I'm just back from the aluminium frame maker. Their people set blind rivets by hand all day and their wrists suffer. They want a small six-axis collaborative arm that carries a blind riveting gun and works beside them without a fence. With similar shops, I expect 3,000 a year. It should be a middle-priced product.

**Work**
- Payload is 5 kg including the gun, and reach is 850 mm. Rivets go in from above and into slanted and upright faces.
- Every axis does at least 150°/s. Base and wrists turn at least 300° either way. It returns to a hole within 0.2 mm.
- Rivets are 4 and 4.8 mm, with mandrels of 2.2 to 2.9 mm. Pull is 9 kN over 12 mm once gripped, and one rivet takes no more than a second.
- Some rivets sit in channels 25 mm wide and 45 mm deep.
- Spent mandrels go to the customer's suction bin behind the arm, which takes a 12 mm hose.
- For teaching, the operator leads the gun by hand and fires it from the same grip.

**Safety and surroundings**
- ISO 10218-1 and ISO/TS 15066 apply.
- If power fails at standstill, the flange sinks less than 40 mm. A fitter can free any axis without power.
- The arm is IP54, for 0 to 50 °C indoors.
- Arm and gun together weigh at most 25 kg, for lifting onto the bench.

**Fits to**
- Steel bench: four M8 on a 132 mm circle, two 8 mm dowels on 120 mm.
- Tools: ISO 9409-1-50-4-M6.
- Our control box: 48 V, 12 A, RS-485, one 6 m cable. Average draw is about 200 W.
- Plant air: 6 bar, 8 mm hose.

We have the usual machine builder's shop and suppliers: sheet metal, welding, machining, foundries, forges, plastics and rubber moulders, extruders, electronics assembly and catalogue parts.

---

**What the reach costs**

The hardest static case is the arm stretched level with 5 kg at 850 mm. I estimate 8.4 kg of upper arm centred at 0.21 m, 2.3 kg of forearm at 0.65 m and 2.6 kg of wrists at 0.87 m. The shoulder then holds 9.81 × (1.76 + 1.50 + 2.26 + 4.25) = 96 N m. The elbow sees less than half of that. With the 5 kg centred on the flange's face, wrist 1 carries it at up to 125 mm plus the next joint, about 7.3 N m.

The links are 425 and 392 mm. With the last wrist offset of 95 mm turned outward, the flange's axis stands 912 mm from the shoulder, so 850 mm is usable with the arm still slightly bent.

**Two sizes of joint, three of each**

Using one size everywhere is tempting. But the large motor and gear weigh about 2.2 kg against 0.6 kg for the small pair. Three large wrists would put 4.8 kg more at the end, or 40 N m at the shoulder, which takes it past its rated torque. Six tailored sizes would need six sets of tooling. I take three large and three small, which makes 9,000 of each a year, and accept an oversized elbow.

For the gear, a planetary box with 3 arcminutes of play moves the flange 0.7 mm at 850 mm, and I have 0.2. So I buy strain wave units, 101:1, with crossed rollers built in. A frameless motor sits behind each on a hollow shaft.

- **Large:** 0.12 N m/A × 16 A × 101 × 0.77 gives 150 N m peak, and 11.5 A gives about the gear's rated 108 N m, against the 96 needed.
- **Small:** 0.08 N m/A at 4.5 A gives 28 N m peak, and 1.8 A gives 11 N m rated, against 7.3.

At 180°/s the motors turn at 3,030 rpm. The large one then generates 0.12 × 317 = 38 V, which leaves room under 48 V.

The brake must hold without power and draw little with it. A sprung pin rises into a four-armed steel star on the motor shaft. The star is held only by a wave spring, so it slips at about 215 N m at a large joint and 31 N m at a small one, and spares the gear. The 144 ohm solenoid takes 16 W to start. Six of them held at that would use 96 W of my 200, so after 50 ms they are pulsed down to 0.64 W each. The price is that the pin may miss an arm by up to 90° of motor turn, 0.9° at the joint.

**Housings, tubes and couplings**

Each housing is a T: gear below, motor in the middle, electronics under a cap, and a neighbouring link on a side port. Milling this from solid would turn most of a large block into chips. High-pressure casting tends to trap gas in the thick bosses where I need threads and bearing seats. Gravity die casting in A356 suits 9,000 a year, with drafted hollows and machined bores. The caps are moulded polypropylene.

The arms are extruded tubes, 86 × 3 and 75 × 2.5 mm, with bored ends bonded to plugs. At brake slip the upper tube's bored end sees 215,000 / 13,800 = 16 MPa, or 48 at the dowel's hole, against a yield of 170, so stiffness sets its size, not strength. The elbow bend is a cored A356 casting.

At most couplings the flange has keyholes. It goes over started screws, twists 8° or 10°, and is tightened with an open spanner through the gap. A lock screw through the rim bars it from twisting back. Ten M4 at 3 N m clamp with about 37.5 kN, which at a friction of 0.15 on a 51 mm radius holds 287 N m, above the brake's slip. A slit PTFE ring and a rubber band then cover the gap. The upper tube's flanges have plain holes, and their screws go in from the tube's side.

**Nine kilonewtons on a light wrist**

The pull closes inside the gun, between nosepiece and jaws, so the arm never feels it. What the arm feels is the gun's weight.

A plain air cylinder for 9 kN at 6 bar would be 138 mm across. An electric screw must deliver 9,000 N × 12 mm = 108 J in about half a second, over 200 W, while the tool socket gives 14 W. So air drives oil. An 84 mm air piston pushes a 17 mm plunger, which makes 146 bar. That acts on the ring between a 34 mm piston and its 14 mm rod: 14.6 MPa × 754 mm² = 11 kN. Return spring and seals take about 0.9 kN, leaving 10.1. The air piston travels 60 mm for 18 mm of pull.

Set behind the head, the air cylinder would add 100 mm to its length and block the mandrels' way out. I lay it along the handle, which is also the operator's grip and holds the trigger. Spent mandrels leave straight through the hollow puller into a 12 mm hose on a ball swivel.

The channel fixes the nose. It is 22 mm across for the first 54 mm, which leaves an 18 mm bore for the jaw case. Two jaws sit in a cone of 14° a side, steep enough to let go by itself. They close from 3.7 to 1.7 mm within 4 mm of travel. The puller's M12 thread, bored 7 mm, is its thinnest loaded section: 11,000 N / 53 mm² = 210 MPa. 42CrMo4 bears that once, but each rivet swings it by ±105, and such threads endure about ±50. The thread must grow, or a preload that takes up the swing be worked out. These parts are turned. The jaws are metal injection moulded, hardened and ground on the cone.

I budget gun and adapter at 2.4 kg, but the pieces come nearer 3. Even with 3 kg at the air cylinder, at worst 334 mm from wrist 1's axis, it makes 9.8 N m, and the next joint adds 1.1. That is 10.9 of the 11 rated, and the head and adapter hang nearer.

**Wires that twist, hoses that don't**

Slip rings would allow endless turning, which nobody asks for. Instead, supply and RS-485 run as twisted bundles of fine-stranded wire from board to board, through a slow-turning steel tube inside each motor shaft. A full turn is spread over 132 mm of lead in a large joint and 102 mm in a small one. A moulded guard keeps the wires off the brake star. The wrists hang on a 3 A fuse.

The mandrel hose stands in one free arch over the elbow. The air hose slides through two loose ties on the forearm and is gripped on the upper arm, so elbow and wrists share its slack.

**Building and servicing**

Each joint is built on the bench: motor from the cap's side, gear from below, then brake, encoders and board. The arm goes together from the base upward, and caps, rings and bands come last. With a cap off, the board, encoders and brake lift out in turn. The gun is filled with oil under vacuum and topped up through one screw.

**Against the brief**

- **Payload and reach:** met, 96 N m against 108 rated at the shoulder, on estimated masses. Wrist 1 holds the full 5 kg only if its centre lies near the flange's axis, within 80 mm of its face. That makes 10.3 of 11 N m, and up to 100 at the shoulder: close on estimates, so the pieces must be weighed before release.
- **Speed:** met, 180°/s against 150. One large axis at full load and speed takes about 10 of the 12 A, so the controller must share the supply out.
- **Turning range:** missed in daily work, met for setting up only. Base and wrists do 360° either way, one at a time, once the gun and hoses are swung clear. On such turns I estimate hose bends of 23 and 16 mm radius, where 36 and 24 are usual, so they are not for every cycle. Both hoses need more free length, to be found by turning each axis through its range until no bend is tighter than usual; the wider loops will take more room round the arm. At about 160° of the elbow the wrist would meet the shoulder and crush a hand, and there are no hard stops. So the controller and a second, safety-rated channel both hold the elbow within 125° either way, stopping distance included. The axes of shoulder and wrist 1 then stay √(425² + 392² − 2 × 425 × 392 × cos 55°) = 378 mm apart. Wrists and tool flange reach 156 mm round the one, the gun's plug 167 mm, and the shoulder's housing 87 mm round the other, which leaves at least 124 mm, and a hand needs 100. In the crook of the elbow, or under a gun that is turned inward, a hand can still be caught. Only the contact sensing protects it there, and that is to be tested. The limit is a setting, and the model that follows still lets the elbow turn past it. The model doesn't have the longer hoses, the shorter adapter plate, the sensor's new lead or a puller's thread that lasts yet, and all four hold up its release.
- **Return within 0.2 mm:** to be tested.
- **Pull:** met, about 10.1 kN against 9, with 15 mm left after gripping a 2.2 mm mandrel, against 12. The puller's thread stays open. The jaws take mandrels up to 2.95 mm and no thicker.
- **One second a rivet:** to be tested; I plan for 0.8.
- **Channel:** missed in a wide face; met only if the wall beside the adapter stands free and is under 17 mm thick. The nose is slim for 54 mm, but the adapter plate, 30 mm from its axis, ends 26 mm behind the tip, and strikes a wide face 19 mm before the nose gets to the bottom. The plate must become 24 mm shorter, which puts its end 50 mm behind the tip, and the work sensor must move up as far. How the sensor's lead then runs, and what the plate and sensor pass as the arm folds, has to be worked out.
- **Slanted and upright faces:** met; wrists 2 and 3 turn the nose.
- **Mandrels to the bin:** to be tested, once the buyer says how strongly the bin sucks, as it must lift them over the arch.
- **Firing from the grip:** met.
- **Leading by hand:** to be tested, as it rests on the motor currents.
- **Sinking at power loss:** three axes at 0.9° each give about 25 mm at full stretch. The pin's rise time and the star's slip come on top, so this is to be tested.
- **Freeing an axis by hand:** met, by pressing the solenoid's rod, but only after the cap is off. The freed axis then drops, so the arm must be propped first.
- **ISO 10218-1 and ISO/TS 15066:** to be tested. Contact is sensed from currents and encoders, without torque sensors.
- **IP54 and 0 to 50 °C:** to be tested. The gun has open exhaust holes and is outside the IP claim.
- **Mass:** met. I budget 20.8 kg, and a sum over the pieces comes nearer 22, of 25 allowed.
- **Bench, tool face and air:** met, with M8 on 132 mm, dowels on 120, ISO 9409-1-50-4-M6 and an 8 mm hose.
- **Control box:** missed, as the work sensor needs a second cable, to 24 V inputs on the box. The arm itself runs on its one cable. To keep to one, the sensor must go to a free input of the tool socket, through a splitter at the gun's plug. A place for the splitter that stays clear of the turning wrists has to be worked out.
- **200 W average:** to be tested.
- **Price:** not costed; to be worked out from suppliers' quotes before release.

design.py (build123d, millimetres) builds the pieces and their assembly, and ends with product, the parts list, where each made piece names the folder of its shop programs. Its other words: bodies: what moves as one, the first standing still; joins: how the copies of a body hold; joints: a tree, each at 0 in the pose drawn; after: joints that move first; holds_by: the pair that keeps a setting, or hand, or load; stops: copies that meet at the end of a range; couples: gears, screws, belts and cables; followers: pushed along until they touch; springs: their two ends; order: each copy with the way it comes from, and how far; show: about six seconds of the product at work; stands: false if it is held, hung or bolted down; mounted: what a wall, door or bench holds; yearly: how many are made in a year; spec: the ratings, loads, sizes and flows of such a product; drives: what moves each axis; tools: tool points with their payload; unit: two parts of one bought reducer or screw; harnesses: wires and cables with their ends, holds and runs, cut to length; tolerances: datums, sizes and fits that matter, by piece. Part 1 of 4:

FILE: design.py
"""Six-axis collaborative arm (5 kg, 850 mm) with an air-over-oil blind riveting gun."""
import math
from collections import namedtuple
from functools import cache

from build123d import *


# ---- Links
SHOULDER_HEIGHT = 89.2
UPPER_ARM = 425
FOREARM = 392.25
WRIST_OFFSET = 109.15
TOOL_FACE = 82.3
RATIO = 101
TRAVEL = 360
SPEED = 180
CABLE_BEARING = 135  # the way the base cable points
POSE = {"base": 10.3, "shoulder": -125.6, "elbow": -67, "wrist 1": -167.4, "wrist 2": -137.7, "wrist 3": -90}

# ---- Fits and threads
SLIP = 0.03  # spigots
CLOSE = 0.01  # the spigots that centre the gear and the motor shaft
PILOT_PLAY = 0.1  # between joints
BOND = 0.06  # glue line, on the diameter
RUN = 0.06  # pistons and pins
PRESS = 0.03  # interference
TUBE_PRESS = 0.05  # of the steel cable tube, whose aluminium flange grows away from it in a warm joint
SEAT_K6 = 0.01  # under the inner rings of bearings
LEAD = 0.4  # lead-in chamfer
FACE_SEAL = 1.15  # depth of the seat of a 1.5 O-ring
DRAFT = math.tan(math.radians(1.5))
DRILL_POINT = math.tan(math.radians(20)) / 2  # its height, in diameters
PITCH = {2: 0.4, 2.5: 0.45, 3: 0.5, 4: 0.7, 5: 0.8, 6: 1, 8: 1.25}
CLEAR = {2: 2.4, 2.5: 2.9, 3: 3.4, 4: 4.5, 5: 5.5, 6: 6.6}
CAP_HEAD = {2: (3.8, 1.5), 2.5: (4.5, 2), 3: (5.5, 2.5), 4: (7, 3), 5: (8.5, 4), 6: (10, 5), 8: (13, 6)}  # across, key
HEX_HEAD = {3: (5.5, 2), 4: (7, 2.8)}  # across flats, high
BUTTON_HEAD = {3: (5.7, 1.65, 2), 5: (9.5, 2.75, 3)}  # across, high, key
SET_KEY = {2: 0.9, 3: 1.5, 4: 2, 6: 3}
WASHER = {3: (7, 0.5), 4: (9, 0.8)}  # captive, ISO 10673 type N: across, thick
BACK_UP = 1.2  # width of the PTFE ring behind an oil seal


# ---- Joints. Origin where the axis meets the side port's; z toward the cap, x toward the port.
class Joint:
    """What both sizes share, and what follows from a size's own numbers."""
    wall = 4.2
    cap_wall, cap_lip, cap_pocket_d = 2, 3, 6.6
    gasket_t, gasket_w, gasket_squeeze = 2, 3.2, 0.7  # self-adhesive foam: spacers, board and cap stray by 0.3 together
    ring_t, ring_slit = 0.5, 0.5
    band_t, band_stretch, band_squeeze, band_room = 2, 0.8, 0.4, 4.3
    spacer_h, board_t = 20, 1.6
    star_lift, star_t, star_arms = 6, 1.5, 4
    shim_t, end_play, washer_h = 0.2, 0.08, 0.6  # the shim over the rear bearing is picked for this end play
    way_floor, notch_w = -9, 9  # wire ways

    def __init__(j):
        j.flange_top = j.flange_t - j.out
        j.plate_screw = j.screw + 1
        j.step_z = j.flange_top - j.land
        j.pilot_z = -j.out - j.pilot_h
        j.web_z = j.pilot_z + j.screw + 1
        j.recess = j.pilot_h + 0.7
        j.spigot_d = 2 * j.r - 4
        j.ring_z = j.gear_z0 + j.spline_h
        j.front_z = j.gear_z1 + j.seal_w + 1
        j.hub_top = j.front_z + j.bearing_w
        j.stack_z0 = j.hub_top + 1
        j.stack_z1 = j.stack_z0 + j.stack
        j.rear_z = j.stack_z1 + j.winding_h + 1.5
        j.shim_z = j.rear_z + j.bearing_w
        j.lip_z = j.shim_z + j.shim_t + j.washer_h
        j.lip_top = j.lip_z + 1.1
        j.track_d = j.shaft_d - 1
        j.star_z = j.plate_top + j.star_lift
        j.star_bore = j.tail_d  # held by its wave spring alone, so that it slips when the pin catches it at speed
        j.clip_z = j.star_z + j.star_t + j.wave_h
        j.clip_top = j.clip_z + j.clip_t
        j.board_z = j.plate_top + j.spacer_h
        j.board_top = j.board_z + j.board_t
        j.disc_z = j.board_z - 5.5
        j.magnet_z = j.board_z - 4
        j.tube_top = j.board_top + 1.4
        j.neck_d = j.tube_d - 0.3
        j.magnet_bore, j.magnet_d = j.tube_d + 3, j.tube_d + 10
        j.journal_d = j.tube_d + 5
        j.bush_d = j.journal_d + 2
        j.bush_key = polar(j.bush_d / 2 - 0.1, j.key_angle)
        j.cam_z = j.gear_z0 + 0.8
        j.shaft_z0 = j.cam_z + 3.5
        j.cam_top = j.gear_z1 - 6
        j.port_angles = [side + a for side in (90, 270) for a in j.port_fan]


class Large(Joint):
    """Axes 1 to 3."""
    name = "Large"
    r, port_r, out, side = 58.5, 57.5, 65, 70.85
    rim_z, slant, flare_up, flare_down = 43, 15, 72, 61
    top, top_tilt, crown_r, corner_r = 66, 4, 36, 55
    cap_pads = ((56, 47, 0.3, 0.5),)  # the panel on its back: wide, top, proud at the foot, and more above
    flange_t, land, skirt_z, shoulder_z = 3, 1, -58, -56.5
    screw, port_pcd, port_fan, port_screw_l = 4, 102, (-55, -27.5, 0, 27.5, 55), 12
    post_r, posts = 49, {45: 13, 135: 8, 225: 8, 315: 13}  # angle: cap spacer
    pilot_d, pilot_h, keyhole_d, twist = 88, 7.5, 9.4, 8
    lock_z, lock_in, lock_screw_l = 4, 3, 16
    gear_size, gear_d, gear_z0, gear_z1, flex_d = 25, 110, -60, -26, 64
    gear_pcd, gear_screws, gear_screw_l = 102, 12, 30
    spline_d, spline_h, spline_pcd, spline_screw_l = 85, 10, 77, 16
    bearing, shaft_d, bearing_d, bearing_w, race_d, seal_d, seal_w = 6805, 25, 37, 7, 28.8, 32, 4
    stator_d, gap_d, stack, winding_h, hub_d, rotor_bore = 85, 49, 24, 6, 45, 29
    shaft_bore, cam_bore, cam_flats, tail_d, tube_d, tube_bore, tube_seal_d = 18, 23, 21.5, 22, 17, 15, 25
    seat_z, plate_top, plate_d, plate_screws, plate_screw_l = 14, 22, 106, (25, 115, 205, 295), 16
    pockets, pocket_r, pocket_w, pocket_z = ((37, 78), (127, 193), (217, 283), (307, 336)), 49.7, 7.4, -12
    pin_r, pin_angle, star_r, lead_angle, way_w, way_top, plug_way = 47, 90, 44.8, 170, 26, 41, 56.1
    board_d, board_flat, disc_d, key_angle, tie_z = 104, 42, 50, 0, 55
    sockets = ((17.5, 3.75, 0), (-15.5, 38, 300))  # the first pin of each bus socket, and the way its mouth points
    shim_bore, preload = 30, 150  # N on the bearings; the gear thrusts with up to 120 either way
    star_arm = (9, 6.2, 2)  # wide at the bore, halfway and at the tip: caught at full speed it takes 0.35 J with 1330 MPa
    pin_seat = 7  # for a hardened bush
    wave_kind, wave_force, wave_h = "nested four-turn wave spring", 510, 2  # the star slips at 2.1 N m, 215 at the joint
    clip_d, clip_t, clip_w, bundle_d = 21, 1.2, 1.35, 3.8  # groove to DIN 471, 1.3 H13
    bus_pins = [*["+48V"] * 3, "RS485_A", *["GND"] * 3, "RS485_B"]
    rated, peak, rated_amps, peak_amps = 108, 150, 11.5, 16  # the gear passes 77 %


class Small(Joint):
    """Axes 4 to 6."""
    name = "Small"
    r, port_r, out, side = 38.5, 37.5, 48.5, 46.15
    rim_z, slant, flare_up, flare_down = 23, 22, 50, 42.5
    top, top_tilt, crown_r, corner_r = 55, 0, 22, 37
    cap_pads = ((46, 31, 0.3, 0.5), (10, 41, 0.5, 1))  # the panel and the rib on its back: wide, top, proud at the foot, and more above
    flange_t, land, skirt_z, shoulder_z = 2.5, 0.8, -42.5, -41
    screw, port_pcd, port_fan, port_screw_l = 3, 64, (-54, -18, 18, 54), 10
    post_r, posts = 30, {60: 13, 180: 13, 300: 13}
    pilot_d, pilot_h, keyhole_d, twist = 54, 6, 7.4, 10
    lock_z, lock_in, lock_screw_l = 3.2, 2.5, 12
    gear_size, gear_d, gear_z0, gear_z1, flex_d = 14, 70, -45.5, -22, 36
    gear_pcd, gear_screws, gear_screw_l = 64, 8, 22
    spline_d, spline_h, spline_pcd, spline_screw_l = 50, 7, 44, 10
    bearing, shaft_d, bearing_d, bearing_w, race_d, seal_d, seal_w = 6803, 17, 26, 5, 19.9, 22, 3
    stator_d, gap_d, stack, winding_h, hub_d, rotor_bore = 52, 30, 14, 4, 31, 20
    shaft_bore, cam_bore, cam_flats, tail_d, tube_d, tube_bore, tube_seal_d = 12.5, 15, 14.2, 15, 12, 10, 19
    seat_z, plate_top, plate_d, plate_screws, plate_screw_l = 4, 10, 67, (35, 155, 275), 12
    pockets, pocket_r, pocket_w, pocket_z = ((50, 95), (170, 260), (290, 328)), 31.2, 4.4, -9
    pin_r, pin_angle, star_r, lead_angle, way_w, way_top, plug_way = 29.5, 112, 26.8, 228, 18, 21, 36.2
    board_d, board_flat, disc_d, key_angle, tie_z = 67, 26, 40, 180, 43
    sockets = ((14, -2, 90), (0, 20, 0))  # the first pin of each bus socket, and the way its rows run
    shim_bore, preload = 21, 50  # N on the bearings; the gear thrusts with up to 40 either way
    star_arm = (6, 4.4, 2)  # caught at full speed it takes 0.06 J with 890 MPa
    pin_seat = 4  # the pin runs in the plate itself
    wave_kind, wave_force, wave_h = "wave washer", 110, 0.6  # the star slips at 0.3 N m, 31 at the joint
    clip_d, clip_t, clip_w, bundle_d = 14.3, 1, 1.15, 2.6  # groove to DIN 471, 1.1 H13
    bus_pins = [*["+48V"] * 2, *["GND"] * 2, "RS485_A", "RS485_B"]
    rated, peak, rated_amps, peak_amps = 11, 28, 1.8, 4.5  # the gear passes 77 %


LARGE, SMALL = Large(), Small()
SIZES = [LARGE] * 3 + [SMALL] * 3
FOREARM_STEP = LARGE.side + LARGE.out + SMALL.side + SMALL.out - WRIST_OFFSET

# Brake pin, from the bearing plate's top, and what hangs under the board
PIN_D, PIN_NECK_D, PIN_HEAD_D, PIN_PIP_D, PIN_LIFT = 4, 5, 8, 3.2, 2.2
PIN_HEAD_Z, PIN_HEAD_TOP, PIN_ENDS = 5.5, 7.7, (-6, 8.5)
SOLENOID_D, SOLENOID_W, SOLENOID_L, SOLENOID_FLANGE, SOLENOID_SCREWS = 9.8, 10, 18, 6.5, 14
ARMATURE_D, PUSH_ROD_D, POLE_Z, ARMATURE_TOP, PUSH_ROD_TOP = 5, 2, 11, 19, 25
SOLENOID_OHMS, HOLD_DUTY = 144, 0.2  # it gets the full 48 V for 50 ms, and is then held by pulses
PULL_IN, HOLD_IN = 0.45, 1.5  # N from the solenoid: at the start of its stroke on 16 W, and seated on 0.64 W
GUARD_W, GUARD_H, GUARD_T, GUARD_FOOT, GUARD_GAP, GUARD_TIE_Z = 22, 19.5, 1.5, 11, 1.3, 17.5
GUARD_SCREWS = [(-7.5, -6), (-7.5, 6)]
BUSH_PLAY, BUSH_H, BUSH_LIP, BUSH_KEY_D, TIE_POST_W = 0.2, 4.3, 1.2, 2, 2.4
TUBE_HEAD, TUBE_FINGER, MAGNET_H, MAGNET_SCREW_Z, POINT_HOLE = 1.5, 4, 3, 5, 1.2
MAGNET_SCREW_L, POINT_TIP, POINT_SLOPE = 2.5, 0.5, math.tan(math.radians(30))  # ISO 4027, with the 120 degree cone of its short lengths
HEAD_SIZE, WAVE_WIRE = (4, 6, 3.5), 0.35
OPTICAL_ANGLE, MAGNETIC_ANGLE = 180, 90
SOCKET_PEGS, PEG_D = [(9.68, 0), (9.68, -7.5)], 1.7  # Nano-Fit 2x4, lying: from its first pin
Spring = namedtuple("Spring", "wire outer coils free fitted")
BRAKE_SPRING = Spring(0.3, 6.2, 4, 7.5, PIN_HEAD_Z)  # 0.2 N with the brake on, 0.4 N off; pin and plunger weigh 0.035 N

# ---- Base: four M8 on a 132 circle, two 8 mm dowels
BASE_D, BASE_RIM, BASE_CONE, BASE_COLLAR_D = 149, 7, (124, 17), 117
BASE_H = SHOULDER_HEIGHT - LARGE.out
BASE_PCD, BASE_HOLE, BASE_DOWEL, BASE_SEAT, BASE_NOTCH = 132, 8.5, 8, 11, 14
BASE_SCREW_L, BASE_FLOOR, EARTH_AT, LUG_T = 20, 3.5, (8, -30), 0.8
GLAND_X, GLAND_Z, GLAND_THREAD, GLAND_FLAT = 59, 12, 16, 26

# ---- Arm tubes
UPPER_D, UPPER_FLANGE_T, UPPER_COLLAR = 86, 5, 8
UPPER_WALL, FORE_WALL, PLUG_L = 3, 2.5, 28
UPPER_SEAT, FORE_SEAT = 80.8, 70.8  # the tubes' ends are bored for the glued plugs
TUBE_DOWEL = (4, 8)  # clocks a plug in its tube, so that axes 2, 3 and 4 are parallel
UPPER_L = UPPER_ARM - 2 * (LARGE.side + UPPER_COLLAR)
FORE_D, ELBOW_REACH = 75, 62
END_COLLAR = SMALL.out + SMALL.shoulder_z + 1.2
END_NECK_D, END_BORE, END_PIN_Z = 56, 46, END_COLLAR + 5
FORE_L = FOREARM - SMALL.side - END_COLLAR - ELBOW_REACH
# Elbow casting: inner point (x, z), outer point (x, z) and width of each section
ELBOW_SKIN = [((57.5, -65), (-57.5, -65), 115), ((57, -70), (-56, -84), 114), ((56.5, -75), (-47, -107), 107),
              ((56.5, -79), (-28, -130), 98), ((57.5, -81.5), (-2, -148), 88), ((59.5, -82.5), (30, -158), 80),
              ((ELBOW_REACH, 38.5 - FOREARM_STEP), (ELBOW_REACH, -38.5 - FOREARM_STEP), 77)]
ELBOW_ROOM = [((42, -73), (-42, -73), 84), ((45, -79), (-43, -97), 87), ((49, -84), (-28, -122), 87),
              ((54, -88), (0, -143), 77), ((58, -90), (31, -152), 67),
              ((ELBOW_REACH + 2, 30.5 - FOREARM_STEP), (ELBOW_REACH + 2, -30.5 - FOREARM_STEP), 61)]
ELBOW_BORE = 60

# ---- Hoses and their ties
MANDREL_HOSE_D, AIR_HOSE_D, SENSOR_CABLE_D = 12, 8, 4
TIE_W, TIE_T = 4.8, 1.3
TIGHT_ROOM, LOOSE_ROOM = AIR_HOSE_D + SENSOR_CABLE_D - 0.4, 20  # the upper arm's ties grip hose and cable; the forearm's let them slide
FORE_TIES = [(62, 38), (150, 270)]  # the angle at which the hose lies on the tube, and how far along it
UPPER_TIES = [(72, 160), (72, 50)]

# ---- Tool flange: ISO 9409-1-50-4-M6
TOOL_D, TOOL_PILOT_D, TOOL_STEP, TOOL_RECESS_D, TOOL_RECESS, TOOL_PCD, TOOL_DOWEL = 75, 63, 6.5, 31.5, 6, 50, 6
TOOL_LEDGE, TOOL_WELL_D, TOOL_WELL = -68.5, 37, -74
TOOL_BOARD_D, TOOL_BOARD_PCD, TOOL_BOARD_Z = 51, 44, TOOL_LEDGE + 2
SOCKET_X, SOCKET_Z, SOCKET_FLAT = 35, -59, 13

# ---- Adapter
GUN_SIDE, GUN_OUT = 10, TOOL_FACE + 40  # head axis from the flange axis and from axis 5
ADAPTER_T, ADAPTER_W, ADAPTER_DROP, ADAPTER_PILOT = 10, 63, 132, 3
BRACKET_X, BRACKET_FRONT, BRACKET_Z = (-34, -9), -25, (-90, -24)
BRACKET_BACK = GUN_OUT - TOOL_FACE - ADAPTER_T
BRACKET_BOLTS, HEAD_BOLTS = [(-27, -42), (-27, -71)], (-31, -55)
BRACKET_DOWELS = [(-17, -32), (-17, -82)]
SENSOR_AT, SENSOR_SIZE, SENSOR_SCREWS = (20, 106), (20, 28, 9), 18

# ---- Gun. z up the head, x toward the handle; the air cylinder lies along the handle's axis.
HEAD_Z0, HEAD_STEP, HEAD_Z1, HEAD_FRONT_D, HEAD_REAR_D = -96, -90, 36, 36, 46
NOSE_TIP, NOSE_Z, NOSE_D, NOSE_COLLAR_D = -158, -153, 22, 30
REAR_CAP_TOP, REAR_BOSS_TOP = 46, 49
SWIVEL_Z, SWIVEL_D, NIPPLE_L, NIPPLE_LEAN, NIPPLE_BEARING = 17, 18, 18, 12, -20  # the mandrel hose's fitting
GRIP_Z, GRIP_LEAN = -42, 14
BARREL_D, BARREL_END, BOOT_END = 100, 222, 267
SHOULDER_X, SHOULDER_BLEND, SHELL_WALL, HANDLE_WALL = (120, 138), 5, 2.4, 3
SADDLE_Z, SADDLE_R, SADDLE_WRAP = (-93, 44), HEAD_REAR_D / 2 + 0.2 + SHELL_WALL, 80  # it wraps the head by so many degrees a side
HORN_Z, HORN_REACH = 20, 7  # over the hand's web the saddle curls out again
INLET_X, INLET_D, INLET_TOP, COUPLING_TOP, BEND_GUARD_TOP = 136, 17, 55, 94, 150
TRIGGER_X, TRIGGER_Z = 52, (-78, -52)
HANDLE_W = 36
HANDLE = [(47, -61, -10.5), (56, -60, -8.5), (66, -58, -4), (78, -55, 0.5), (91, -51.5, 4), (104, -48, 7), (118, -44.5, 10.5), (132, -41, 14)]  # x, under, over
FINGER_RIDGES, RIDGE_D = [(73, -59.5), (94, -53.5)], 24  # x and z of each tip
GRIP_PAD = [(23, 6), (24, -12), (36, -22), (56, -22), (114, 2), (112, 24)]  # x and z round its edge
SHELL_SCREWS = [(34, -53), (80, -5.5), (104, -39)]
STROKE, ROD_D, PISTON_D, PISTON_Z, PISTON_T, TAIL_D, MANDREL_BORE = 18, 14, 34, -23, 8, 10, 7
NOSE_BORE, NOSE_THREAD, TIP_THREAD, REAR_THREAD, OIL_THREAD, FITTING_THREAD = 18, 24, 10, 38, 14, 14
JAW_Z, JAW_L, JAW_D, ROD_END, CASE_TOP = -146, 10, (6, 11), -117.5, -104  # a cone of 14 degrees a side lets go by itself
JAW_LIFT, JAW_OPEN, JAW_MOUTH, CASE_THREAD = 4, 3.7, 5.7, 12  # the jaws still let go when warm oil holds the puller off its stop
TIP_BORE, SPREADER_D, SPREADER_H = 3.2, 5.2, 0.6
PUSHER_D, PUSHER_CONE_D, PUSHER_BORE, PUSHER_SPARE = 9.8, 7, 4, 1
PUSHER_SLOPE = math.tan(math.radians(20))  # flat enough for dry jaws to close, up to a friction of 0.53
JAW_SPREAD = JAW_LIFT * (JAW_D[1] - JAW_D[0]) / 2 / JAW_L  # the jaws close from 3.7 to 1.7, on mandrels of 2.1 to 2.95: rivets of 4 and 4.8
JAW_TRAVEL, PUSHER_TRAVEL = math.hypot(JAW_LIFT, JAW_SPREAD), JAW_LIFT - JAW_SPREAD * PUSHER_SLOPE
FILL_AT, FILL_SEAT, FILL_SEAL_T = (-2.5, -29), 21, 1
PLUNGER_D, OIL_TUBE_D, OIL_SEAT = 17, 22, 19.5
# When the mandrel snaps, the oil's orifice holds the air piston to 1.7 m/s, and it lands on rubber with 0.5 J; the puller meets nothing
ORIFICE_D, ORIFICE_Z, BUFFER_BORE, BUFFER_T, STROKE_SPARE = 2, (17, 23), 64, 3, 2
AIR_BORE, AIR_D, AIR_Z0, AIR_Z1, AIR_WALL, AIR_THREAD, AIR_PISTON_T = 84, 90, 161, 262, 10, 86, 12
AIR_NUT_AF, AIR_NUT_H, AIR_HUB = 30, 5, 6  # the piston's hub stands back to clear the nut
OIL_TUBE_END = AIR_Z0 + AIR_WALL + AIR_NUT_H + 0.5
AIR_STROKE = math.ceil(STROKE * (PISTON_D ** 2 - ROD_D ** 2) / PLUNGER_D ** 2)
AIR_BAR = 6
OIL_BAR = round(AIR_BAR * (AIR_BORE / PLUNGER_D) ** 2)  # 11 kN on the rivet
AIR_PISTON_Z = AIR_Z0 + AIR_WALL + BUFFER_T + AIR_STROKE
AIR_HUB_Z = AIR_PISTON_Z + AIR_HUB
FEED_D, FEED_L, AIR_WAY, VENT_AT = 8, 90, 5, (-8, 24)
# The cylinder's floor is the valve's sub-base: ports P, A and R and two screws, from the valve's middle
VALVE_SIZE, VALVE_R, VALVE_ANGLE, VALVE_PORTS, VALVE_SCREWS = (18, 68, 25), 22.3, -25, (-25, -14, -3), [(-6, -30.5), (6, 2.5)]
BLOCK_X, BLOCK_SIZE, BLOCK_SCREWS, STEM_D, STEM_L, STEM_THREAD = -25, (20, 25, 20), 18, 13, 29, 8
ROD_SEAL_Z, PLUNGER_SEAL_Z, CAP_SEAL_Z = -69, AIR_Z0 - 8, 248.7
PISTON_SEAL_Z = PISTON_Z + (PISTON_T - BACK_UP) / 2
# 320 N at rest, against 250 N from the seals and the jaw spring; 655 N and 900 MPa at the end of the stroke
RETURN_SPRING = Spring(4, 32.5, 6, 72, 55)  # ground, shot-peened and preset
JAW_SPRING = Spring(1, 10, 4, 19, 10.5)
SPRING_SEAT = PISTON_Z + PISTON_T + RETURN_SPRING.fitted
# Spanner flats: across, the end that they are cut from, and where they stop
FLATS = {"Nosepiece": (12, NOSE_TIP, NOSE_Z + 0.3), "Nose sleeve": (27, HEAD_Z0 + 9, HEAD_Z0 - 8.3), "Jaw case": (16, CASE_TOP, CASE_TOP - 8),
         "Pulling piston": (13, ROD_END, HEAD_Z0 - 1), "Oil tube": (24, OIL_TUBE_END, AIR_Z0 - 14), "Inlet stem": (11, -STEM_L - 6, 7 - STEM_L)}

# ---- Nets and wire colours, in the order of the pins
BUS_NETS = {"+48V": "red", "GND": "black", "RS485_A": "yellow", "RS485_B": "green"}
ARM_AMPS, WRIST_AMPS = 12, 3  # the control box's limit, and the fuse before the wrists
WRIST_NET, WRIST_OUTLET = "WRIST_48V", 158  # and the angle at which that outlet lies on the large board
TOOL_NETS = {"AI2": "white", "AI3": "brown", "DI1": "green", "DI0": "yellow", "+24V": "grey", "DO1": "pink", "DO0": "blue", "GND": "red"}


# ======== Shared features
class Holes(namedtuple("Holes", "plane points d depth kind pitch", defaults=("drill", None))):
    """Like holes that go into a face against its normal. kind: drill, ream, tap or flat."""

    @property
    def thread_pitch(self):
        return self.pitch or PITCH[self.d]

    @property
    def drill_depth(self):
        return self.depth + 3 * self.thread_pitch

    @property
    def mouths(self):
        return [self.plane.from_local_coords(p) for p in self.points]


def polar(r, angle):
    return r * math.cos(math.radians(angle)), r * math.sin(math.radians(angle))


def on_circle(d, angles):
    return [polar(d / 2, a) for a in angles]


def spaced(count):
    return [(k + 0.5) * 360 / count for k in range(count)]


def top_face(z):
    return Plane.XY.offset(z)


def under_face(z):
    return Plane((0, 0, z), x_dir=(1, 0, 0), z_dir=(0, 0, -1))


def back_face(r, z):
    """Looks toward -x, r from the axis, with its origin at the level z."""
    return Plane((-r, 0, z), x_dir=(0, -1, 0), z_dir=(-1, 0, 0))


def corners(profile):
    """(radius, z) of a turned profile that is given as (diameter, z) or (diameter, z, chamfer)."""
    points, out = [Vector(p[0] / 2, p[1]) for p in profile], []
    for k, (p, given) in enumerate(zip(points, profile)):
        beside = (points[k - 1], points[(k + 1) % len(points)])
        out += [p + (q - p).normalized() * given[2] for q in beside] if len(given) > 2 else [p]
    return [(round(p.X, 4), round(p.Y, 4)) for p in out]


def half_section(profile):
    with BuildSketch(Plane.XZ) as section:
        Polygon(*corners(profile), align=None)
    return section.sketch


def rod(d, z0, z1, mode=Mode.ADD):
    with Locations((0, 0, (z0 + z1) / 2)):
        Cylinder(d / 2, abs(z1 - z0), mode=mode)


def drill(*patterns):
    for h in patterns:
        with Locations(h.plane), Locations(*h.points):
            rod(h.d, 0, -h.depth, Mode.SUBTRACT)
            if h.kind == "tap":
                rod(h.d - h.thread_pitch, 0, -h.drill_depth, Mode.SUBTRACT)


def turned(profile, *patterns):
    with BuildPart() as piece:
        revolve(half_section(profile), Axis.Z)
        drill(*patterns)
    return piece.part


def ring_profile(bore, d, z0, z1):
    return [(bore, z0), (d, z0), (d, z1), (bore, z1)]


def ring(bore, d, z0, z1):
    return turned(ring_profile(bore, d, z0, z1))


def groove(d, root, z, cord, backed=0):
    """An O-ring's groove about z, for a profile that runs toward +z. backed: 1 or -1, the side that has a back-up ring."""
    low, high = z - 0.7 * cord - BACK_UP * (backed < 0), z + 0.7 * cord + BACK_UP * (backed > 0)
    return [(d, low), (root, low), (root, high), (d, high)]


def back_up_ring(d, root, z, cord, backed):
    near = z + backed * 0.7 * cord
    return ring(*sorted((d, root)), *sorted((near, near + backed * BACK_UP)))


def with_flats(profile, across, z0, z1):
    with BuildPart() as piece:
        revolve(half_section(profile), Axis.Z)
        with Locations((0, 0, (z0 + z1) / 2)), GridLocations(0, 2 * across, 1, 2):
            Box(2 * across, across, abs(z1 - z0), mode=Mode.SUBTRACT)
    return piece.part


def closed_spline(points):
    return Wire([Edge.make_spline(points, periodic=True, parameters=list(range(len(points) + 1)))])


def arc_slot(z, r, a0, a1, width):
    with BuildSketch(top_face(z)) as slot:
        with BuildLine(mode=Mode.PRIVATE):
            path = CenterArc((0, 0), r, a0, a1 - a0)
        SlotArc(path, width)
    return slot.sketch


def coil(spring):
    return ring(spring.outer - 2 * spring.wire, spring.outer, 0, spring.fitted)


def port_points(j):
    return on_circle(j.port_pcd, j.port_angles)


def port_taps(j, plane):
    return Holes(plane, port_points(j), j.screw, j.port_screw_l - j.flange_t + 1, "tap")


def lock_holes(j, port, r):
    """A screw through the port's rim, r from its axis, into the pilot: it clocks the coupling and bars it from twisting back."""
    start = j.pilot_d / 2 + 2.5 * j.screw
    well, tap = (Plane(port.location * back_face(radius, -j.lock_z).location) for radius in (r, start))
    return {"lock well": Holes(well, [(0, 0)], CLEAR[j.screw], r - start, "flat"), "lock": Holes(tap, [(0, 0)], j.screw, 2.5 * j.screw + 0.2, "tap")}


def lock_seat(j, z):
    """Where that screw bottoms in a pilot that stands under the level z."""
    return Holes(back_face(j.pilot_d / 2, z - j.lock_z), [(0, 0)], j.screw + 0.1, j.lock_in, "flat")


def cut_keyholes(j, z):
    """The flange goes over the started port screws and is twisted home under their heads."""
    extrude([arc_slot(z, j.port_pcd / 2, a, a + j.twist, CLEAR[j.screw]).face() for a in j.port_angles], j.flange_t, dir=(0, 0, 1), mode=Mode.SUBTRACT)
    with Locations(*on_circle(j.port_pcd, [a + j.twist for a in j.port_angles])):
        rod(j.keyhole_d, z, z + j.flange_t, Mode.SUBTRACT)


# ======== Joint housing
def rim_plane(j):
    return Plane(Pos(0, 0, j.rim_z) * Rot(0, -j.slant, 0))


def port_plane(j):
    return Plane(Pos(j.side, 0, 0) * Rot(0, 90, 0))


def neck(j):
    """The blend that leaves the barrel along an oval and runs out round at the side port."""
    r, rings = j.r - 0.3, [[] for _ in range(6)]
    for k in range(48):
        across, up = polar(1, 90 + 7.5 * k)
        foot = Vector(*polar(r, 86 * across), up * (j.flare_up if up > 0 else j.flare_down))
        outward = Vector(0, foot.Y, foot.Z).normalized()
        mouth = outward * j.port_r + Vector(j.side, 0, 0)
        crease = Vector(math.sqrt(r ** 2 - mouth.Y ** 2), mouth.Y, mouth.Z)
        along = (Vector(foot.Y * outward.Y / foot.X, 0, 0) - outward).normalized()
        blend = Edge.make_bezier(foot, foot + along * 0.7 * (crease - foot).length, mouth + (crease - mouth) * 0.7, mouth)
        for i, points in enumerate(rings):
            points.append(blend @ (i / 5))
    root = closed_spline([Vector(-5, 0.8 * p.Y, p.Z) for p in rings[0]])
    wires = [closed_spline(points) for points in rings]
    return Solid(Shell([Face(root), *Shell.make_loft([root, wires[0]]).faces(), *Shell.make_loft(wires).faces(), Face(wires[-1])]))


@cache
def housing_skin(j, stock=0):
    with BuildPart() as skin:
        rod(2 * j.r, -2 * j.r, 2 * j.r)
        add(neck(j))
        split(bisect_by=rim_plane(j).offset(stock), keep=Keep.BOTTOM)
        split(bisect_by=top_face(j.skirt_z - stock), keep=Keep.TOP)
    return skin.part


def cap_room(j, stock=0):
    """The cast hollow on the cap's side: motor well, pockets between ribs and wire way."""
    room_d, well_d, top = 2 * (j.r - j.wall), j.stator_d - 2, j.top + 10
    pad = [(j.plate_d + 0.6, j.seat_z), (j.plate_d, j.seat_z + stock)] if stock else []
    with BuildPart() as room:
        revolve(half_section([
            (0, top), (room_d + 1.4 * DRAFT * (top - j.seat_z), top), (room_d, j.seat_z), *pad, (well_d + 0.8, j.seat_z + stock),
            (well_d + 0.8 - 1.4 * DRAFT * (j.seat_z - j.front_z), j.front_z), (j.hub_d + 0.6, j.front_z), (j.hub_d, j.hub_top), (0, j.hub_top)]), Axis.Z)
        mouth = j.seat_z + 2
        for a0, a1 in j.pockets:
            loft([arc_slot(j.pocket_z, j.pocket_r, a0, a1, j.pocket_w - 2 * DRAFT * (mouth - j.pocket_z)), arc_slot(mouth, j.pocket_r, a0, a1, j.pocket_w)])
        behind_guard = [arc_slot(z, j.plug_way - 5, -9, 9, 10 + 2 * DRAFT * (z - j.way_top)) for z in (j.way_top - 2, j.top)]
        loft(behind_guard)  # lets a bus plug pass
    return room.part


def port_room(j):
    """The cast hollow behind the side port, and the window that takes the wires under the cap."""
    with BuildPart() as room:
        with Locations(port_plane(j)):
            Cone(j.pilot_d / 2 - 1 - DRAFT * j.side, j.pilot_d / 2 - 1, j.side, align=(Align.CENTER, Align.CENTER, Align.MAX))
        rod(2 * j.r + 0.6, -j.r, j.r, Mode.SUBTRACT)
        with BuildSketch(Plane.YZ.offset(j.r + 1.5)):
            with Locations((0, (j.way_floor + j.way_top) / 2)):
                RectangleRounded(j.way_w, j.way_top - j.way_floor, 4)
        extrude(amount=j.stator_d / 2 + 3 - j.r - 1.5, taper=2)
    return room.part


def housing_holes(j):
    grip = j.gear_z1 - j.ring_z
    return {"gear": Holes(under_face(j.gear_z1), on_circle(j.gear_pcd, spaced(j.gear_screws)), j.screw, j.gear_screw_l - grip + 1.5, "tap"),
            "plate": Holes(top_face(j.seat_z), on_circle(2 * j.post_r, j.plate_screws), j.plate_screw, j.plate_screw_l - j.plate_top + j.seat_z + 1.2, "tap"),
            "pin": Holes(top_face(j.seat_z), [polar(j.pin_r, j.pin_angle)], PIN_D + 0.5, 4),
            "port": port_taps(j, port_plane(j)), **lock_holes(j, port_plane(j), j.port_r + 1.5)}


def gear_side_bores(j):
    return [(j.gear_d + 2 * LEAD, j.skirt_z), (j.gear_d, j.skirt_z + LEAD), (j.gear_d, j.gear_z1), (j.seal_d, j.gear_z1, LEAD)]


def housing(j):
    with BuildPart() as casting:
        add(housing_skin(j))
        add(ring(j.spigot_d, j.spigot_d + 2 * j.band_room, j.skirt_z, j.shoulder_z), mode=Mode.SUBTRACT)
        add(cap_room(j), mode=Mode.SUBTRACT)
        add(port_room(j), mode=Mode.SUBTRACT)
        # gear seat, seal, front bearing and stator on one axis
        revolve(half_section([
            (0, j.skirt_z), *gear_side_bores(j), (j.seal_d, j.front_z), (j.bearing_d, j.front_z), (j.bearing_d, j.hub_top - LEAD), (j.bearing_d + 2 * LEAD, j.hub_top),
            (j.bearing_d + 2 * LEAD, j.stack_z0), (j.stator_d, j.stack_z0), (j.stator_d, j.seat_z - LEAD),
            (j.stator_d + 2 * LEAD, j.seat_z), (0, j.seat_z)]), Axis.Z, mode=Mode.SUBTRACT)
        with Locations(port_plane(j)):
            add(port_recess(j), mode=Mode.SUBTRACT)
        drill(*housing_holes(j).values())
    return casting.part


def port_recess(j):
    return turned([(0, 0), (j.pilot_d + 2 * LEAD, 0), (j.pilot_d, -LEAD), (j.pilot_d, -j.recess), (0, -j.recess)])


def make_large_housing():
    return housing(LARGE)


def make_small_housing():
    return housing(SMALL)


# ======== Cap and gasket
@cache
def rim_points(j):
    """Points at even angles round the housing's egg-shaped rim."""
    rim = housing_skin(j).faces().filter_by(GeomType.PLANE).sort_by(Axis.Z)[-1]
    fine = [edge.position_at(k / 150) for edge in rim.edges() for k in range(150)]
    fine.sort(key=lambda p: math.atan2(p.Y, p.X))
    points = []
    for x, y in on_circle(2, range(0, 360, 10)):
        aside = [p.Y * x - p.X * y for p in fine]
        k = next(k for k, p in enumerate(fine) if aside[k - 1] <= 0 < aside[k] and p.X * x + p.Y * y > 0)
        points.append(fine[k] + (fine[k - 1] - fine[k]) * (aside[k] / (aside[k] - aside[k - 1])))
    return points


def rim_outline(j, proud, lift):
    origin = rim_plane(j).origin
    return [p + (p - origin).normalized() * proud + Vector(0, 0, lift) for p in rim_points(j)]


def cap_lift(j):
    return (j.gasket_t - j.gasket_squeeze) / math.cos(math.radians(j.slant))


@cache
def cap_dome(j, inset, drop=0, bulge=0):
    """The cap's outside, or a surface so far inside it: a leaning wall that rolls over into a flat crown."""
    rings, rise = [[] for _ in range(17)], math.tan(math.radians(j.top_tilt))
    for k, foot in enumerate(rim_outline(j, 0.2 - inset, cap_lift(j) - drop)):
        corner, crown = (Vector(x, y, j.top - inset + x * rise) for x, y in (polar(j.corner_r - inset + bulge, 10 * k), polar(j.crown_r, 10 * k)))
        poles = [foot, foot + (corner - foot) * 0.9, crown + (corner - crown) * 0.9, crown]
        for i, points in enumerate(rings):
            t = i / 16
            points.append(sum((p * (math.comb(3, n) * t ** n * (1 - t) ** (3 - n)) for n, p in enumerate(poles)), Vector()))
    return Solid.make_loft([closed_spline(points) for points in rings])


def cap_seats(j):
    """Where the cap rests on its spacers."""
    return [Rot(0, 0, a) * Pos(j.post_r, 0, j.board_top + h) for a, h in j.posts.items()]


def cap_scallop(width):
    """A screw's pocket, which runs out through the cap's side."""
    with BuildPart() as scallop:
        with BuildSketch():
            SlotCenterPoint((8, 0), (0, 0), width)
        extrude(amount=14, taper=-4)
    return scallop.part


def cap_gate(j):
    return rim_outline(j, 1.1, cap_lift(j))[18]


@cache
def cap_outside(j):
    with BuildPart() as outside:
        add(cap_dome(j, 0, -1))
        add(Solid.make_loft([closed_spline(rim_outline(j, proud, cap_lift(j) + z)) for proud, z in ((0.9, 0), (0.6, j.cap_lip), (-2.5, j.cap_lip + 2))], ruled=True))
        with BuildPart():  # pad for the gate
            with Locations(cap_gate(j)):
                Box(1.5, 4.4, 3.6, align=(Align.MIN, Align.CENTER, Align.CENTER))
            split(bisect_by=rim_plane(j).offset(j.gasket_t - j.gasket_squeeze), keep=Keep.TOP)
        for width, top, proud, bulge in j.cap_pads:
            with BuildPart():
                add(cap_dome(j, -proud, -2, bulge))
                with BuildSketch(Plane.YZ.offset(-j.crown_r)):
                    Trapezoid(width, top, 88, align=(Align.CENTER, Align.MIN))
                extrude(amount=-j.r, mode=Mode.INTERSECT)
        with Locations(*cap_seats(j)), Locations((0, 0, j.cap_wall)):
            add(cap_scallop(j.cap_pocket_d), mode=Mode.SUBTRACT)
    return outside.part


@cache
def cap_inside(j):
    with BuildPart() as inside:
        add(cap_dome(j, j.cap_wall, 1))
        with Locations(*cap_seats(j)):
            add(cap_scallop(j.cap_pocket_d + 3), mode=Mode.SUBTRACT)
            rod(CLEAR[3], -3, j.cap_wall)
    return inside.part


def cap(j):
    with BuildPart() as moulding:
        add(cap_outside(j))
        add(cap_inside(j), mode=Mode.SUBTRACT)
    return moulding.part


def make_large_cap():
    return cap(LARGE)


def make_small_cap():
    return cap(SMALL)


def gasket_outlines(j):
    return [closed_spline([Vector(*tuple(rim_plane(j).to_local_coords(p))[:2]) for p in rim_outline(j, proud, 0)]) for proud in (0.3, 0.3 - j.gasket_w)]


def gasket(j):
    outer, inner = gasket_outlines(j)
    with BuildPart() as sheet:
        extrude(Face(outer, [inner]), j.gasket_t, dir=(0, 0, 1))
    return sheet.part


def make_large_gasket():
    return gasket(LARGE)


def make_small_gasket():
    return gasket(SMALL)


# ======== Output side
def output_flange_profile(j):
    register, dish, land = j.gear_z0 + 1.5, j.spline_pcd - 3 * j.screw, j.spigot_d - RUN
    return [(j.tube_d, j.web_z, LEAD), (dish, j.web_z), (dish, j.pilot_z, LEAD), (j.pilot_d - PILOT_PLAY, j.pilot_z, LEAD), (j.pilot_d - PILOT_PLAY, -j.out),
            (2 * j.r - 1, -j.out, 0.3), (2 * j.r - 1, j.step_z), (land, j.step_z), (land, j.flange_top), (j.spline_d + 4, j.flange_top),
            (j.spline_d + 4, register), (j.spline_d, register, LEAD), (j.spline_d, j.gear_z0), (j.tube_d, j.gear_z0)]


def output_flange_holes(j):
    screws = on_circle(j.spline_pcd, spaced(j.gear_screws))
    return {"heads": Holes(under_face(j.pilot_z), screws, CAP_HEAD[j.screw][0] + 0.5, j.web_z - j.pilot_z, "flat"),
            "screws": Holes(under_face(j.web_z), screws, CLEAR[j.screw], j.gear_z0 - j.web_z), "lock": lock_seat(j, -j.out)}


def output_flange(j):
    with BuildPart() as flange:
        revolve(half_section(output_flange_profile(j)), Axis.Z)
        drill(*output_flange_holes(j).values())
        cut_keyholes(j, -j.out)
    return flange.part


def make_large_output_flange():
    return output_flange(LARGE)


def make_small_output_flange():
    return output_flange(SMALL)


def cable_tube_profile(j, stock=0):
    """Shields the wires from the motor shaft, and brings the output's angle up to the board. Its foot is pressed in; above that lies the seal's ground track."""
    head, seat, track, neck = j.web_z - TUBE_HEAD, j.tube_d + TUBE_PRESS + stock, j.tube_d - RUN + stock, j.neck_d - SLIP + stock
    z0 = head - TUBE_FINGER
    return [(j.tube_bore, z0, 0.5), (j.tube_d + 2, z0), (j.tube_d + 2, z0 + 1), (j.tube_d + 0.5, z0 + 1), (j.tube_d + 0.5, head), (j.tube_d + 3, head),
            (j.tube_d + 3, j.web_z), (seat, j.web_z), (seat, j.gear_z0 - 0.5), (track, j.gear_z0), (track, j.shaft_z0), (neck, j.shaft_z0 + 1),
            (neck, j.tube_top), (j.tube_bore, j.tube_top)]


def point_hole(j):
    """The magnet hub's cone-pointed screw finds it again, so that the axis keeps its zero."""
    return Holes(back_face(j.neck_d / 2, j.magnet_z + MAGNET_SCREW_Z), [(0, 0)], POINT_HOLE, 1.2)


def cable_tube(j):
    with BuildPart() as tube:
        revolve(half_section(cable_tube_profile(j)), Axis.Z)
        with BuildSketch(top_face(j.web_z - TUBE_HEAD)):  # a finger is left for the wires' tie
            Circle(j.tube_d)
            Rectangle(j.tube_d, TIE_POST_W, align=(Align.MIN, Align.CENTER), mode=Mode.SUBTRACT)
        extrude(amount=-TUBE_FINGER, mode=Mode.SUBTRACT)
        drill(point_hole(j))
    return tube.part


def make_large_cable_tube():
    return cable_tube(LARGE)


def make_small_cable_tube():
    return cable_tube(SMALL)


def magnet_hub_profile(j):
    """Carries the magnet ring, and lifts off the tube with it, so that brake, seals and gear can be changed."""
    seat, shoulder, top = j.magnet_bore - BOND, j.magnet_z + MAGNET_H, j.tube_top + 1
    return [(j.neck_d, j.magnet_z, 0.3), (seat, j.magnet_z, 0.3), (seat, shoulder), (j.journal_d, shoulder), (j.journal_d, top, LEAD),
            (j.tube_bore, top, 0.2), (j.tube_bore, j.tube_top), (j.neck_d, j.tube_top)]


def magnet_hub_tap(j):
    return Holes(back_face(j.journal_d / 2, j.magnet_z + MAGNET_SCREW_Z), [(0, 0)], 2, 3, "tap")


def magnet_screw_sink(j):
    """With its cone seated in the tube, the screw lies under the journal, clear of the bush."""
    return (j.journal_d - j.neck_d + SLIP + POINT_SLOPE * (POINT_HOLE - POINT_TIP)) / 2 - MAGNET_SCREW_L


def make_large_magnet_hub():
    return turned(magnet_hub_profile(LARGE), magnet_hub_tap(LARGE))


def make_small_magnet_hub():
    return turned(magnet_hub_profile(SMALL), magnet_hub_tap(SMALL))


def bush_hollow(j):
    with BuildPart() as hollow:
        revolve(half_section([(0, -0.8), (j.journal_d + BUSH_PLAY + 0.6, -0.8), (j.journal_d + BUSH_PLAY, -0.5), (j.journal_d + BUSH_PLAY / 2, BUSH_H), (0, BUSH_H)]), Axis.Z)
        fillet(hollow.edges().sort_by(Axis.Z)[-1], BUSH_LIP / 2)
    return hollow.part


def tube_bush(j):
    """In the drive board's middle: it centres the read heads on the magnet hub, covers that hub's edge, and has a post for the wires' tie."""
    seat, top = j.bush_d + 3 * PRESS, BUSH_H + BUSH_LIP
    with BuildPart() as bush:
        revolve(half_section([(j.tube_bore, -0.8), (seat + 2.5, -0.8), (seat + 2.5, 0), (seat, 0), (seat, j.board_t), (j.bush_d - 0.2, top, LEAD),
                              (j.tube_bore, top, 0.5)]), Axis.Z)
        add(bush_hollow(j), mode=Mode.SUBTRACT)
        with BuildSketch(top_face(BUSH_H)):
            with PolarLocations(j.tube_bore / 2 - 1, 1, j.key_angle):
                Rectangle(4.5, TIE_POST_W, align=(Align.MIN, Align.CENTER))
        extrude(amount=j.tie_z + 2 - j.board_z - BUSH_H, taper=1)
        with Locations(j.bush_key):  # takes the wires' twist; the magnet ring under the collar keeps the bush from dropping
            rod(BUSH_KEY_D - 0.1, 0, j.board_t)
        add(bush_hollow(j), mode=Mode.SUBTRACT)
    return bush.part


def make_large_tube_bush():
    return tube_bush(LARGE)


def make_small_tube_bush():
    return tube_bush(SMALL)


def slide_ring_profile(j):
    """Its wall bridges the gap from the housing's skirt to the flange's land; its foot rides on the flange."""
    wall, foot, top = j.spigot_d + 2 * j.ring_t, j.step_z + j.ring_t, j.shoulder_z - 0.2
    return [(j.spigot_d, j.step_z), (2 * j.r - 1, j.step_z), (2 * j.r - 1, foot), (wall, foot), (wall, top), (j.spigot_d, top)]


def slide_ring(j):
    """Slit, so that it comes off for a spanner to reach the port screws."""
    with BuildPart() as strip:
        revolve(half_section(slide_ring_profile(j)), Axis.Z)
        with Locations((j.spigot_d / 2, 0, j.shoulder_z)):
            Box(10, j.ring_slit, 20, mode=Mode.SUBTRACT)
    return strip.part


def make_large_slide_ring():
    return slide_ring(LARGE)


def make_small_slide_ring():
    return slide_ring(SMALL)


def band_profile(j):
    """Drawn at its free size: it is stretched over the slide ring, and presses that ring's foot onto the flange."""
    bore, spare = j.spigot_d + 2 * j.ring_t - j.band_stretch, j.band_squeeze / 2
    return ring_profile(bore, bore + 2 * j.band_t, j.step_z + j.ring_t - spare, j.shoulder_z + spare)


def make_large_sealing_band():
    return turned(band_profile(LARGE))


def make_small_sealing_band():
    return turned(band_profile(SMALL))


# ======== Motor, brake and encoder pieces
def ground_seats(j):
    """(diameter, from, to) of the wave generator's seat, the seal's track, both journals and the tail. The front bearing passes over the track without touching it."""
    journal, step = j.shaft_d + SEAT_K6, j.front_z - 0.8
    return [(j.cam_bore + PRESS, j.shaft_z0, j.cam_top), (j.track_d, j.cam_top, step), (journal, step, j.hub_top), (journal, j.rear_z, j.star_z),
            (j.tail_d - SLIP, j.star_z, j.disc_z + 1)]


def shaft_profile(j, stock=0):
    (cam, _, _), (track, _, step), (journal, _, _), _, (tail, _, top) = ((d + stock, z0, z1) for d, z0, z1 in ground_seats(j))
    seat, groove_z, more = j.rotor_bore - BOND, j.clip_top - j.clip_w, stock / 2
    return [(j.shaft_bore, j.shaft_z0), (cam, j.shaft_z0, LEAD + more), (cam, j.cam_top), (track, j.cam_top, 0.2 + more), (track, step), (journal, j.front_z),
            (journal, j.hub_top), (seat, j.hub_top), (seat, j.stack_z1), (j.rotor_bore + 2, j.stack_z1), (j.rotor_bore + 2, j.stack_z1 + 2), (seat, j.stack_z1 + 2),
            (seat, j.rear_z), (journal, j.rear_z), (journal, j.star_z, 0.3 + more), (tail, j.star_z), (tail, groove_z), (j.clip_d, groove_z),
            (j.clip_d, j.clip_top), (tail, j.clip_top), (tail, top, LEAD + more), (j.shaft_bore, top)]


def motor_shaft(j):
    with BuildPart() as shaft:
        revolve(half_section(shaft_profile(j)), Axis.Z)
        with BuildSketch(top_face(j.cam_top - 2)):  # two flats drive the wave generator
            Rectangle(2 * j.cam_bore, 2 * j.cam_bore)
            Rectangle(2 * j.cam_bore, j.cam_flats - BOND, mode=Mode.SUBTRACT)
        extrude(amount=j.shaft_z0 - j.cam_top, mode=Mode.SUBTRACT)
    return shaft.part


def make_large_motor_shaft():
    return motor_shaft(LARGE)


def make_small_motor_shaft():
    return motor_shaft(SMALL)


def bearing_plate_profile(j):
    """The housing's shoulder holds the shaft one way, and the step round the wave washer the other."""
    spigot_z, spigot, step, recess = j.seat_z - 1.5, j.stator_d - CLOSE, j.shim_z + j.shim_t + j.end_play, j.bearing_d - 1.6
    return [(j.stator_d - 3, spigot_z), (spigot, spigot_z, LEAD), (spigot, j.seat_z), (j.plate_d, j.seat_z, 0.3),
            (j.plate_d, j.plate_top, 0.3), (j.hub_d, j.plate_top), (j.hub_d, j.lip_top, LEAD), (j.shim_bore, j.lip_top), (j.shim_bore, j.lip_z),
            (recess, j.lip_z), (recess, step), (j.bearing_d, step), (j.bearing_d, j.rear_z, LEAD), (j.stator_d - 3, j.rear_z)]


def guard_place(j):
    return Pos(j.star_r + GUARD_GAP, 0, j.plate_top)


def bearing_plate_holes(j):
    top, through = top_face(j.plate_top), j.plate_top - j.seat_z
    return [Holes(top, on_circle(2 * j.post_r, j.plate_screws), CLEAR[j.plate_screw], through),
            Holes(top, on_circle(2 * j.post_r, j.posts), 3, through, "tap"),
            Holes(top, [polar(j.pin_r, j.pin_angle)], j.pin_seat, through, "ream"),
            Holes(Plane(guard_place(j)), GUARD_SCREWS, 2, j.plate_top - j.rear_z, "tap")]

def lead_r(j):
    """Where the motor leads leave the winding."""
    return j.stator_d / 2 - 4


def bearing_plate(j):
    with BuildPart() as plate:
        revolve(half_section(bearing_plate_profile(j)), Axis.Z)
        drill(*bearing_plate_holes(j))
        with BuildSketch(top_face(j.plate_top)):
            with PolarLocations(lead_r(j) + 10, 1, j.lead_angle):  # notch for the motor leads
                SlotCenterToCenter(20, j.notch_w)
            with Locations((j.stator_d / 2 + 2.5, 0)):  # relief beside the wire way
                RectangleRounded(j.r, j.way_w, j.notch_w / 2, align=(Align.MIN, Align.CENTER))
        extrude(amount=-j.plate_top, mode=Mode.SUBTRACT)
    return plate.part


def make_large_bearing_plate():
    return bearing_plate(LARGE)


def make_small_bearing_plate():
    return bearing_plate(SMALL)


def brake_star(j):
    """Its arms taper, so that their whole length springs when the pin catches one."""
    flank = [(j.star_bore / 2 + (j.star_r - j.star_bore / 2) * k / 2, width / 2) for k, width in enumerate(j.star_arm)]
    with BuildSketch() as arm:
        with BuildLine():
            sides = [ThreePointArc(*((x, side * y) for x, y in flank)) for side in (-1, 1)]
            for end in (0, 1):
                Line(*(side @ end for side in sides))
        make_face()
    with BuildPart() as star:
        with BuildSketch() as outline:
            Circle(j.star_bore / 2 + 4)
            with PolarLocations(0, j.star_arms):
                add(arm.sketch)
            fillet(outline.vertices().filter_by(lambda v: math.hypot(v.X, v.Y) < j.star_r), 4)
            fillet(outline.vertices().filter_by(lambda v: math.hypot(v.X, v.Y) > j.star_r), 0.5)
            Circle(j.star_bore / 2, mode=Mode.SUBTRACT)
        extrude(amount=j.star_t)
    return star.part


def make_large_brake_star():
    return brake_star(LARGE)


def make_small_brake_star():
    return brake_star(SMALL)


def brake_pin_profile(stock=0):
    """Its head stands in the star's path; the solenoid's push rod bears on its pip."""
    z0, z1 = PIN_ENDS
    return [(0, z0), (PIN_D - RUN + stock, z0, LEAD + stock / 2), (PIN_D - RUN + stock, PIN_LIFT), (PIN_NECK_D, PIN_LIFT), (PIN_NECK_D, PIN_HEAD_Z), (PIN_HEAD_D, PIN_HEAD_Z),
            (PIN_HEAD_D, PIN_HEAD_TOP, 0.2), (PIN_PIP_D, PIN_HEAD_TOP), (PIN_PIP_D, z1), (0, z1)]


def make_brake_pin():
    return turned(brake_pin_profile())


def make_brake_spring():
    return coil(BRAKE_SPRING)


def encoder_hub_profile(j):
    z0, top = j.clip_top, j.disc_z + 1
    return [(j.tail_d, z0), (j.tail_d + 12, z0), (j.tail_d + 12, j.disc_z), (j.tail_d + 4 - BOND, j.disc_z), (j.tail_d + 4 - BOND, top, 0.3), (j.tail_d, top)]


def encoder_hub_tap(j):
    """A set screw holds the hub, so that it comes off for the brake's star and spring."""
    return Holes(back_face(j.tail_d / 2 + 6, (j.clip_top + j.disc_z) / 2), [(0, 0)], 2, 6.2, "tap")


def make_large_encoder_hub():
    return turned(encoder_hub_profile(LARGE), encoder_hub_tap(LARGE))


def make_small_encoder_hub():
    return turned(encoder_hub_profile(SMALL), encoder_hub_tap(SMALL))


def make_wire_guard():
    """A fence between the brake star and the bus wires, which are tied to its middle finger."""
    with BuildPart() as guard:
        with BuildSketch():
            with Locations((GUARD_T + 0.3, 0)):
                Rectangle(GUARD_FOOT + GUARD_T, GUARD_W + 1, align=(Align.MAX, Align.CENTER))
        extrude(amount=GUARD_T, taper=1)
        with BuildSketch():
            Rectangle(GUARD_T, GUARD_W, align=(Align.MIN, Align.CENTER))
        extrude(amount=GUARD_H, taper=0.6)
        with BuildSketch(Plane.YZ):
            with Locations((0, GUARD_H)), GridLocations(TIE_POST_W + 2, 0, 2, 1):
                Trapezoid(2, GUARD_H - GUARD_TIE_Z + 1.5, 88, rotation=180, align=(Align.CENTER, Align.MIN))
        extrude(amount=GUARD_T, mode=Mode.SUBTRACT)
        drill(Holes(top_face(GUARD_T), GUARD_SCREWS, CLEAR[2], GUARD_T))
    return guard.part


def solenoid_place(j):
    return Rot(0, 0, j.pin_angle) * Pos(j.pin_r, 0, j.plate_top)


def solenoid_screws(j):
    return [tuple((solenoid_place(j) * Pos(0, s * SOLENOID_SCREWS / 2)).position)[:2] for s in (-1, 1)]


def optical_place(j):
    return Rot(0, 0, OPTICAL_ANGLE) * Pos(j.disc_d / 2 - 3, 0, j.board_z)


def magnetic_place(j):
    return Rot(0, 0, MAGNETIC_ANGLE) * Pos(j.magnet_d / 2 + 2.5, 0, j.board_z)


def drive_board_holes(j):
    top = top_face(j.board_t)
    return [Holes(top, [(0, 0)], j.bush_d, j.board_t), Holes(top, on_circle(2 * j.post_r, j.posts), 3.2, j.board_t), Holes(top, solenoid_screws(j), 2.2, j.board_t),
            Holes(top, [polar(j.pin_r, j.pin_angle)], PUSH_ROD_D + 1, j.board_t)]


def drive_board(j):
    with BuildPart() as board:
        rod(j.board_d, 0, j.board_t)
        split(bisect_by=Plane.YZ.offset(j.board_flat), keep=Keep.BOTTOM)
        with Locations(polar(j.board_d / 2 - 1, j.lead_angle)):  # the motor leads come up here
            rod(j.notch_w, 0, j.board_t, Mode.SUBTRACT)
        with Locations(j.bush_key):
            rod(BUSH_KEY_D, 0, j.board_t, Mode.SUBTRACT)
        drill(*drive_board_holes(j), *(Holes(Plane(Pos(x, y, j.board_t) * Rot(0, 0, angle)), SOCKET_PEGS, PEG_D, j.board_t) for x, y, angle in j.sockets if j is LARGE))
    return board.part


def make_large_drive_board():
    return drive_board(LARGE)


def make_small_drive_board():
    return drive_board(SMALL)


# ======== Bought joint parts, to catalogue sizes
def roller_track(j):
    """Pitch diameter, level and half diagonal of the crossed rollers."""
    return j.spline_d + 1, (j.ring_z + j.gear_z1 - 2.5) / 2, j.screw


def gear_holes(j):
    return Holes(top_face(j.gear_z1), on_circle(j.gear_pcd, spaced(j.gear_screws)), CLEAR[j.screw], j.gear_z1 - j.ring_z)


def flexspline(j):
    brim, d = j.gear_z1 - 2.5, j.gear_d - CLOSE
    return turned([(j.flex_d - 1.2, j.cam_z), (j.flex_d, j.cam_z), (j.flex_d, brim + 0.8), (j.spline_d + 4, brim + 0.8), (j.spline_d + 4, brim), (d, brim),
                   (d, j.gear_z1, LEAD), (j.spline_d + 4, j.gear_z1), (j.spline_d + 4, brim + 1.4), (j.flex_d - 1.2, brim + 1.4)], gear_holes(j))


def output_outer_ring(j):
    d, z, half = roller_track(j)
    top = j.gear_z1 - 2.5
    return turned([(d + 0.2, j.ring_z), (j.gear_d - CLOSE, j.ring_z), (j.gear_d - CLOSE, top), (d + 0.2, top),
                   (d + 0.2, z + half), (d + 0.2 + 2 * half, z), (d + 0.2, z - half)], gear_holes(j))


def output_inner_ring(j):
    d, z, half = roller_track(j)
    top = j.gear_z1 - 3
    return turned([(j.flex_d + 2, j.ring_z), (d, j.ring_z), (d, z - half), (d + 2 * half, z), (d, z + half), (d, top), (j.flex_d + 2, top)])


def spline_taps(j):
    return Holes(under_face(j.gear_z0), on_circle(j.spline_pcd, spaced(j.gear_screws)), j.screw, j.spline_h, "tap")


def circular_spline(j):
    return turned(ring_profile(j.flex_d + 0.2, j.spline_d - SLIP, j.gear_z0, j.ring_z), spline_taps(j))


def wave_generator(j):
    d = j.flex_d - 1.4
    with BuildPart() as cam:
        revolve(half_section([(j.tube_seal_d, j.cam_z), (d, j.cam_z, 0.3), (d, j.ring_z, 0.3), (d - 2, j.ring_z), (d - 2, j.ring_z - 1.5), (0.78 * d, j.ring_z - 1.5),
                              (0.78 * d, j.ring_z), (j.cam_bore + 6, j.ring_z), (j.cam_bore + 6, j.cam_top), (j.cam_bore, j.cam_top),
                              (j.cam_bore, j.cam_z + 3), (j.tube_seal_d, j.cam_z + 3)]), Axis.Z)
        with BuildSketch(top_face(j.shaft_z0)):  # two flats in its bore
            Circle(j.cam_bore / 2 + 1)
            Rectangle(2 * j.cam_bore, j.cam_flats, mode=Mode.SUBTRACT)
        extrude(amount=j.cam_top - 2.5 - j.shaft_z0)
    return cam.part
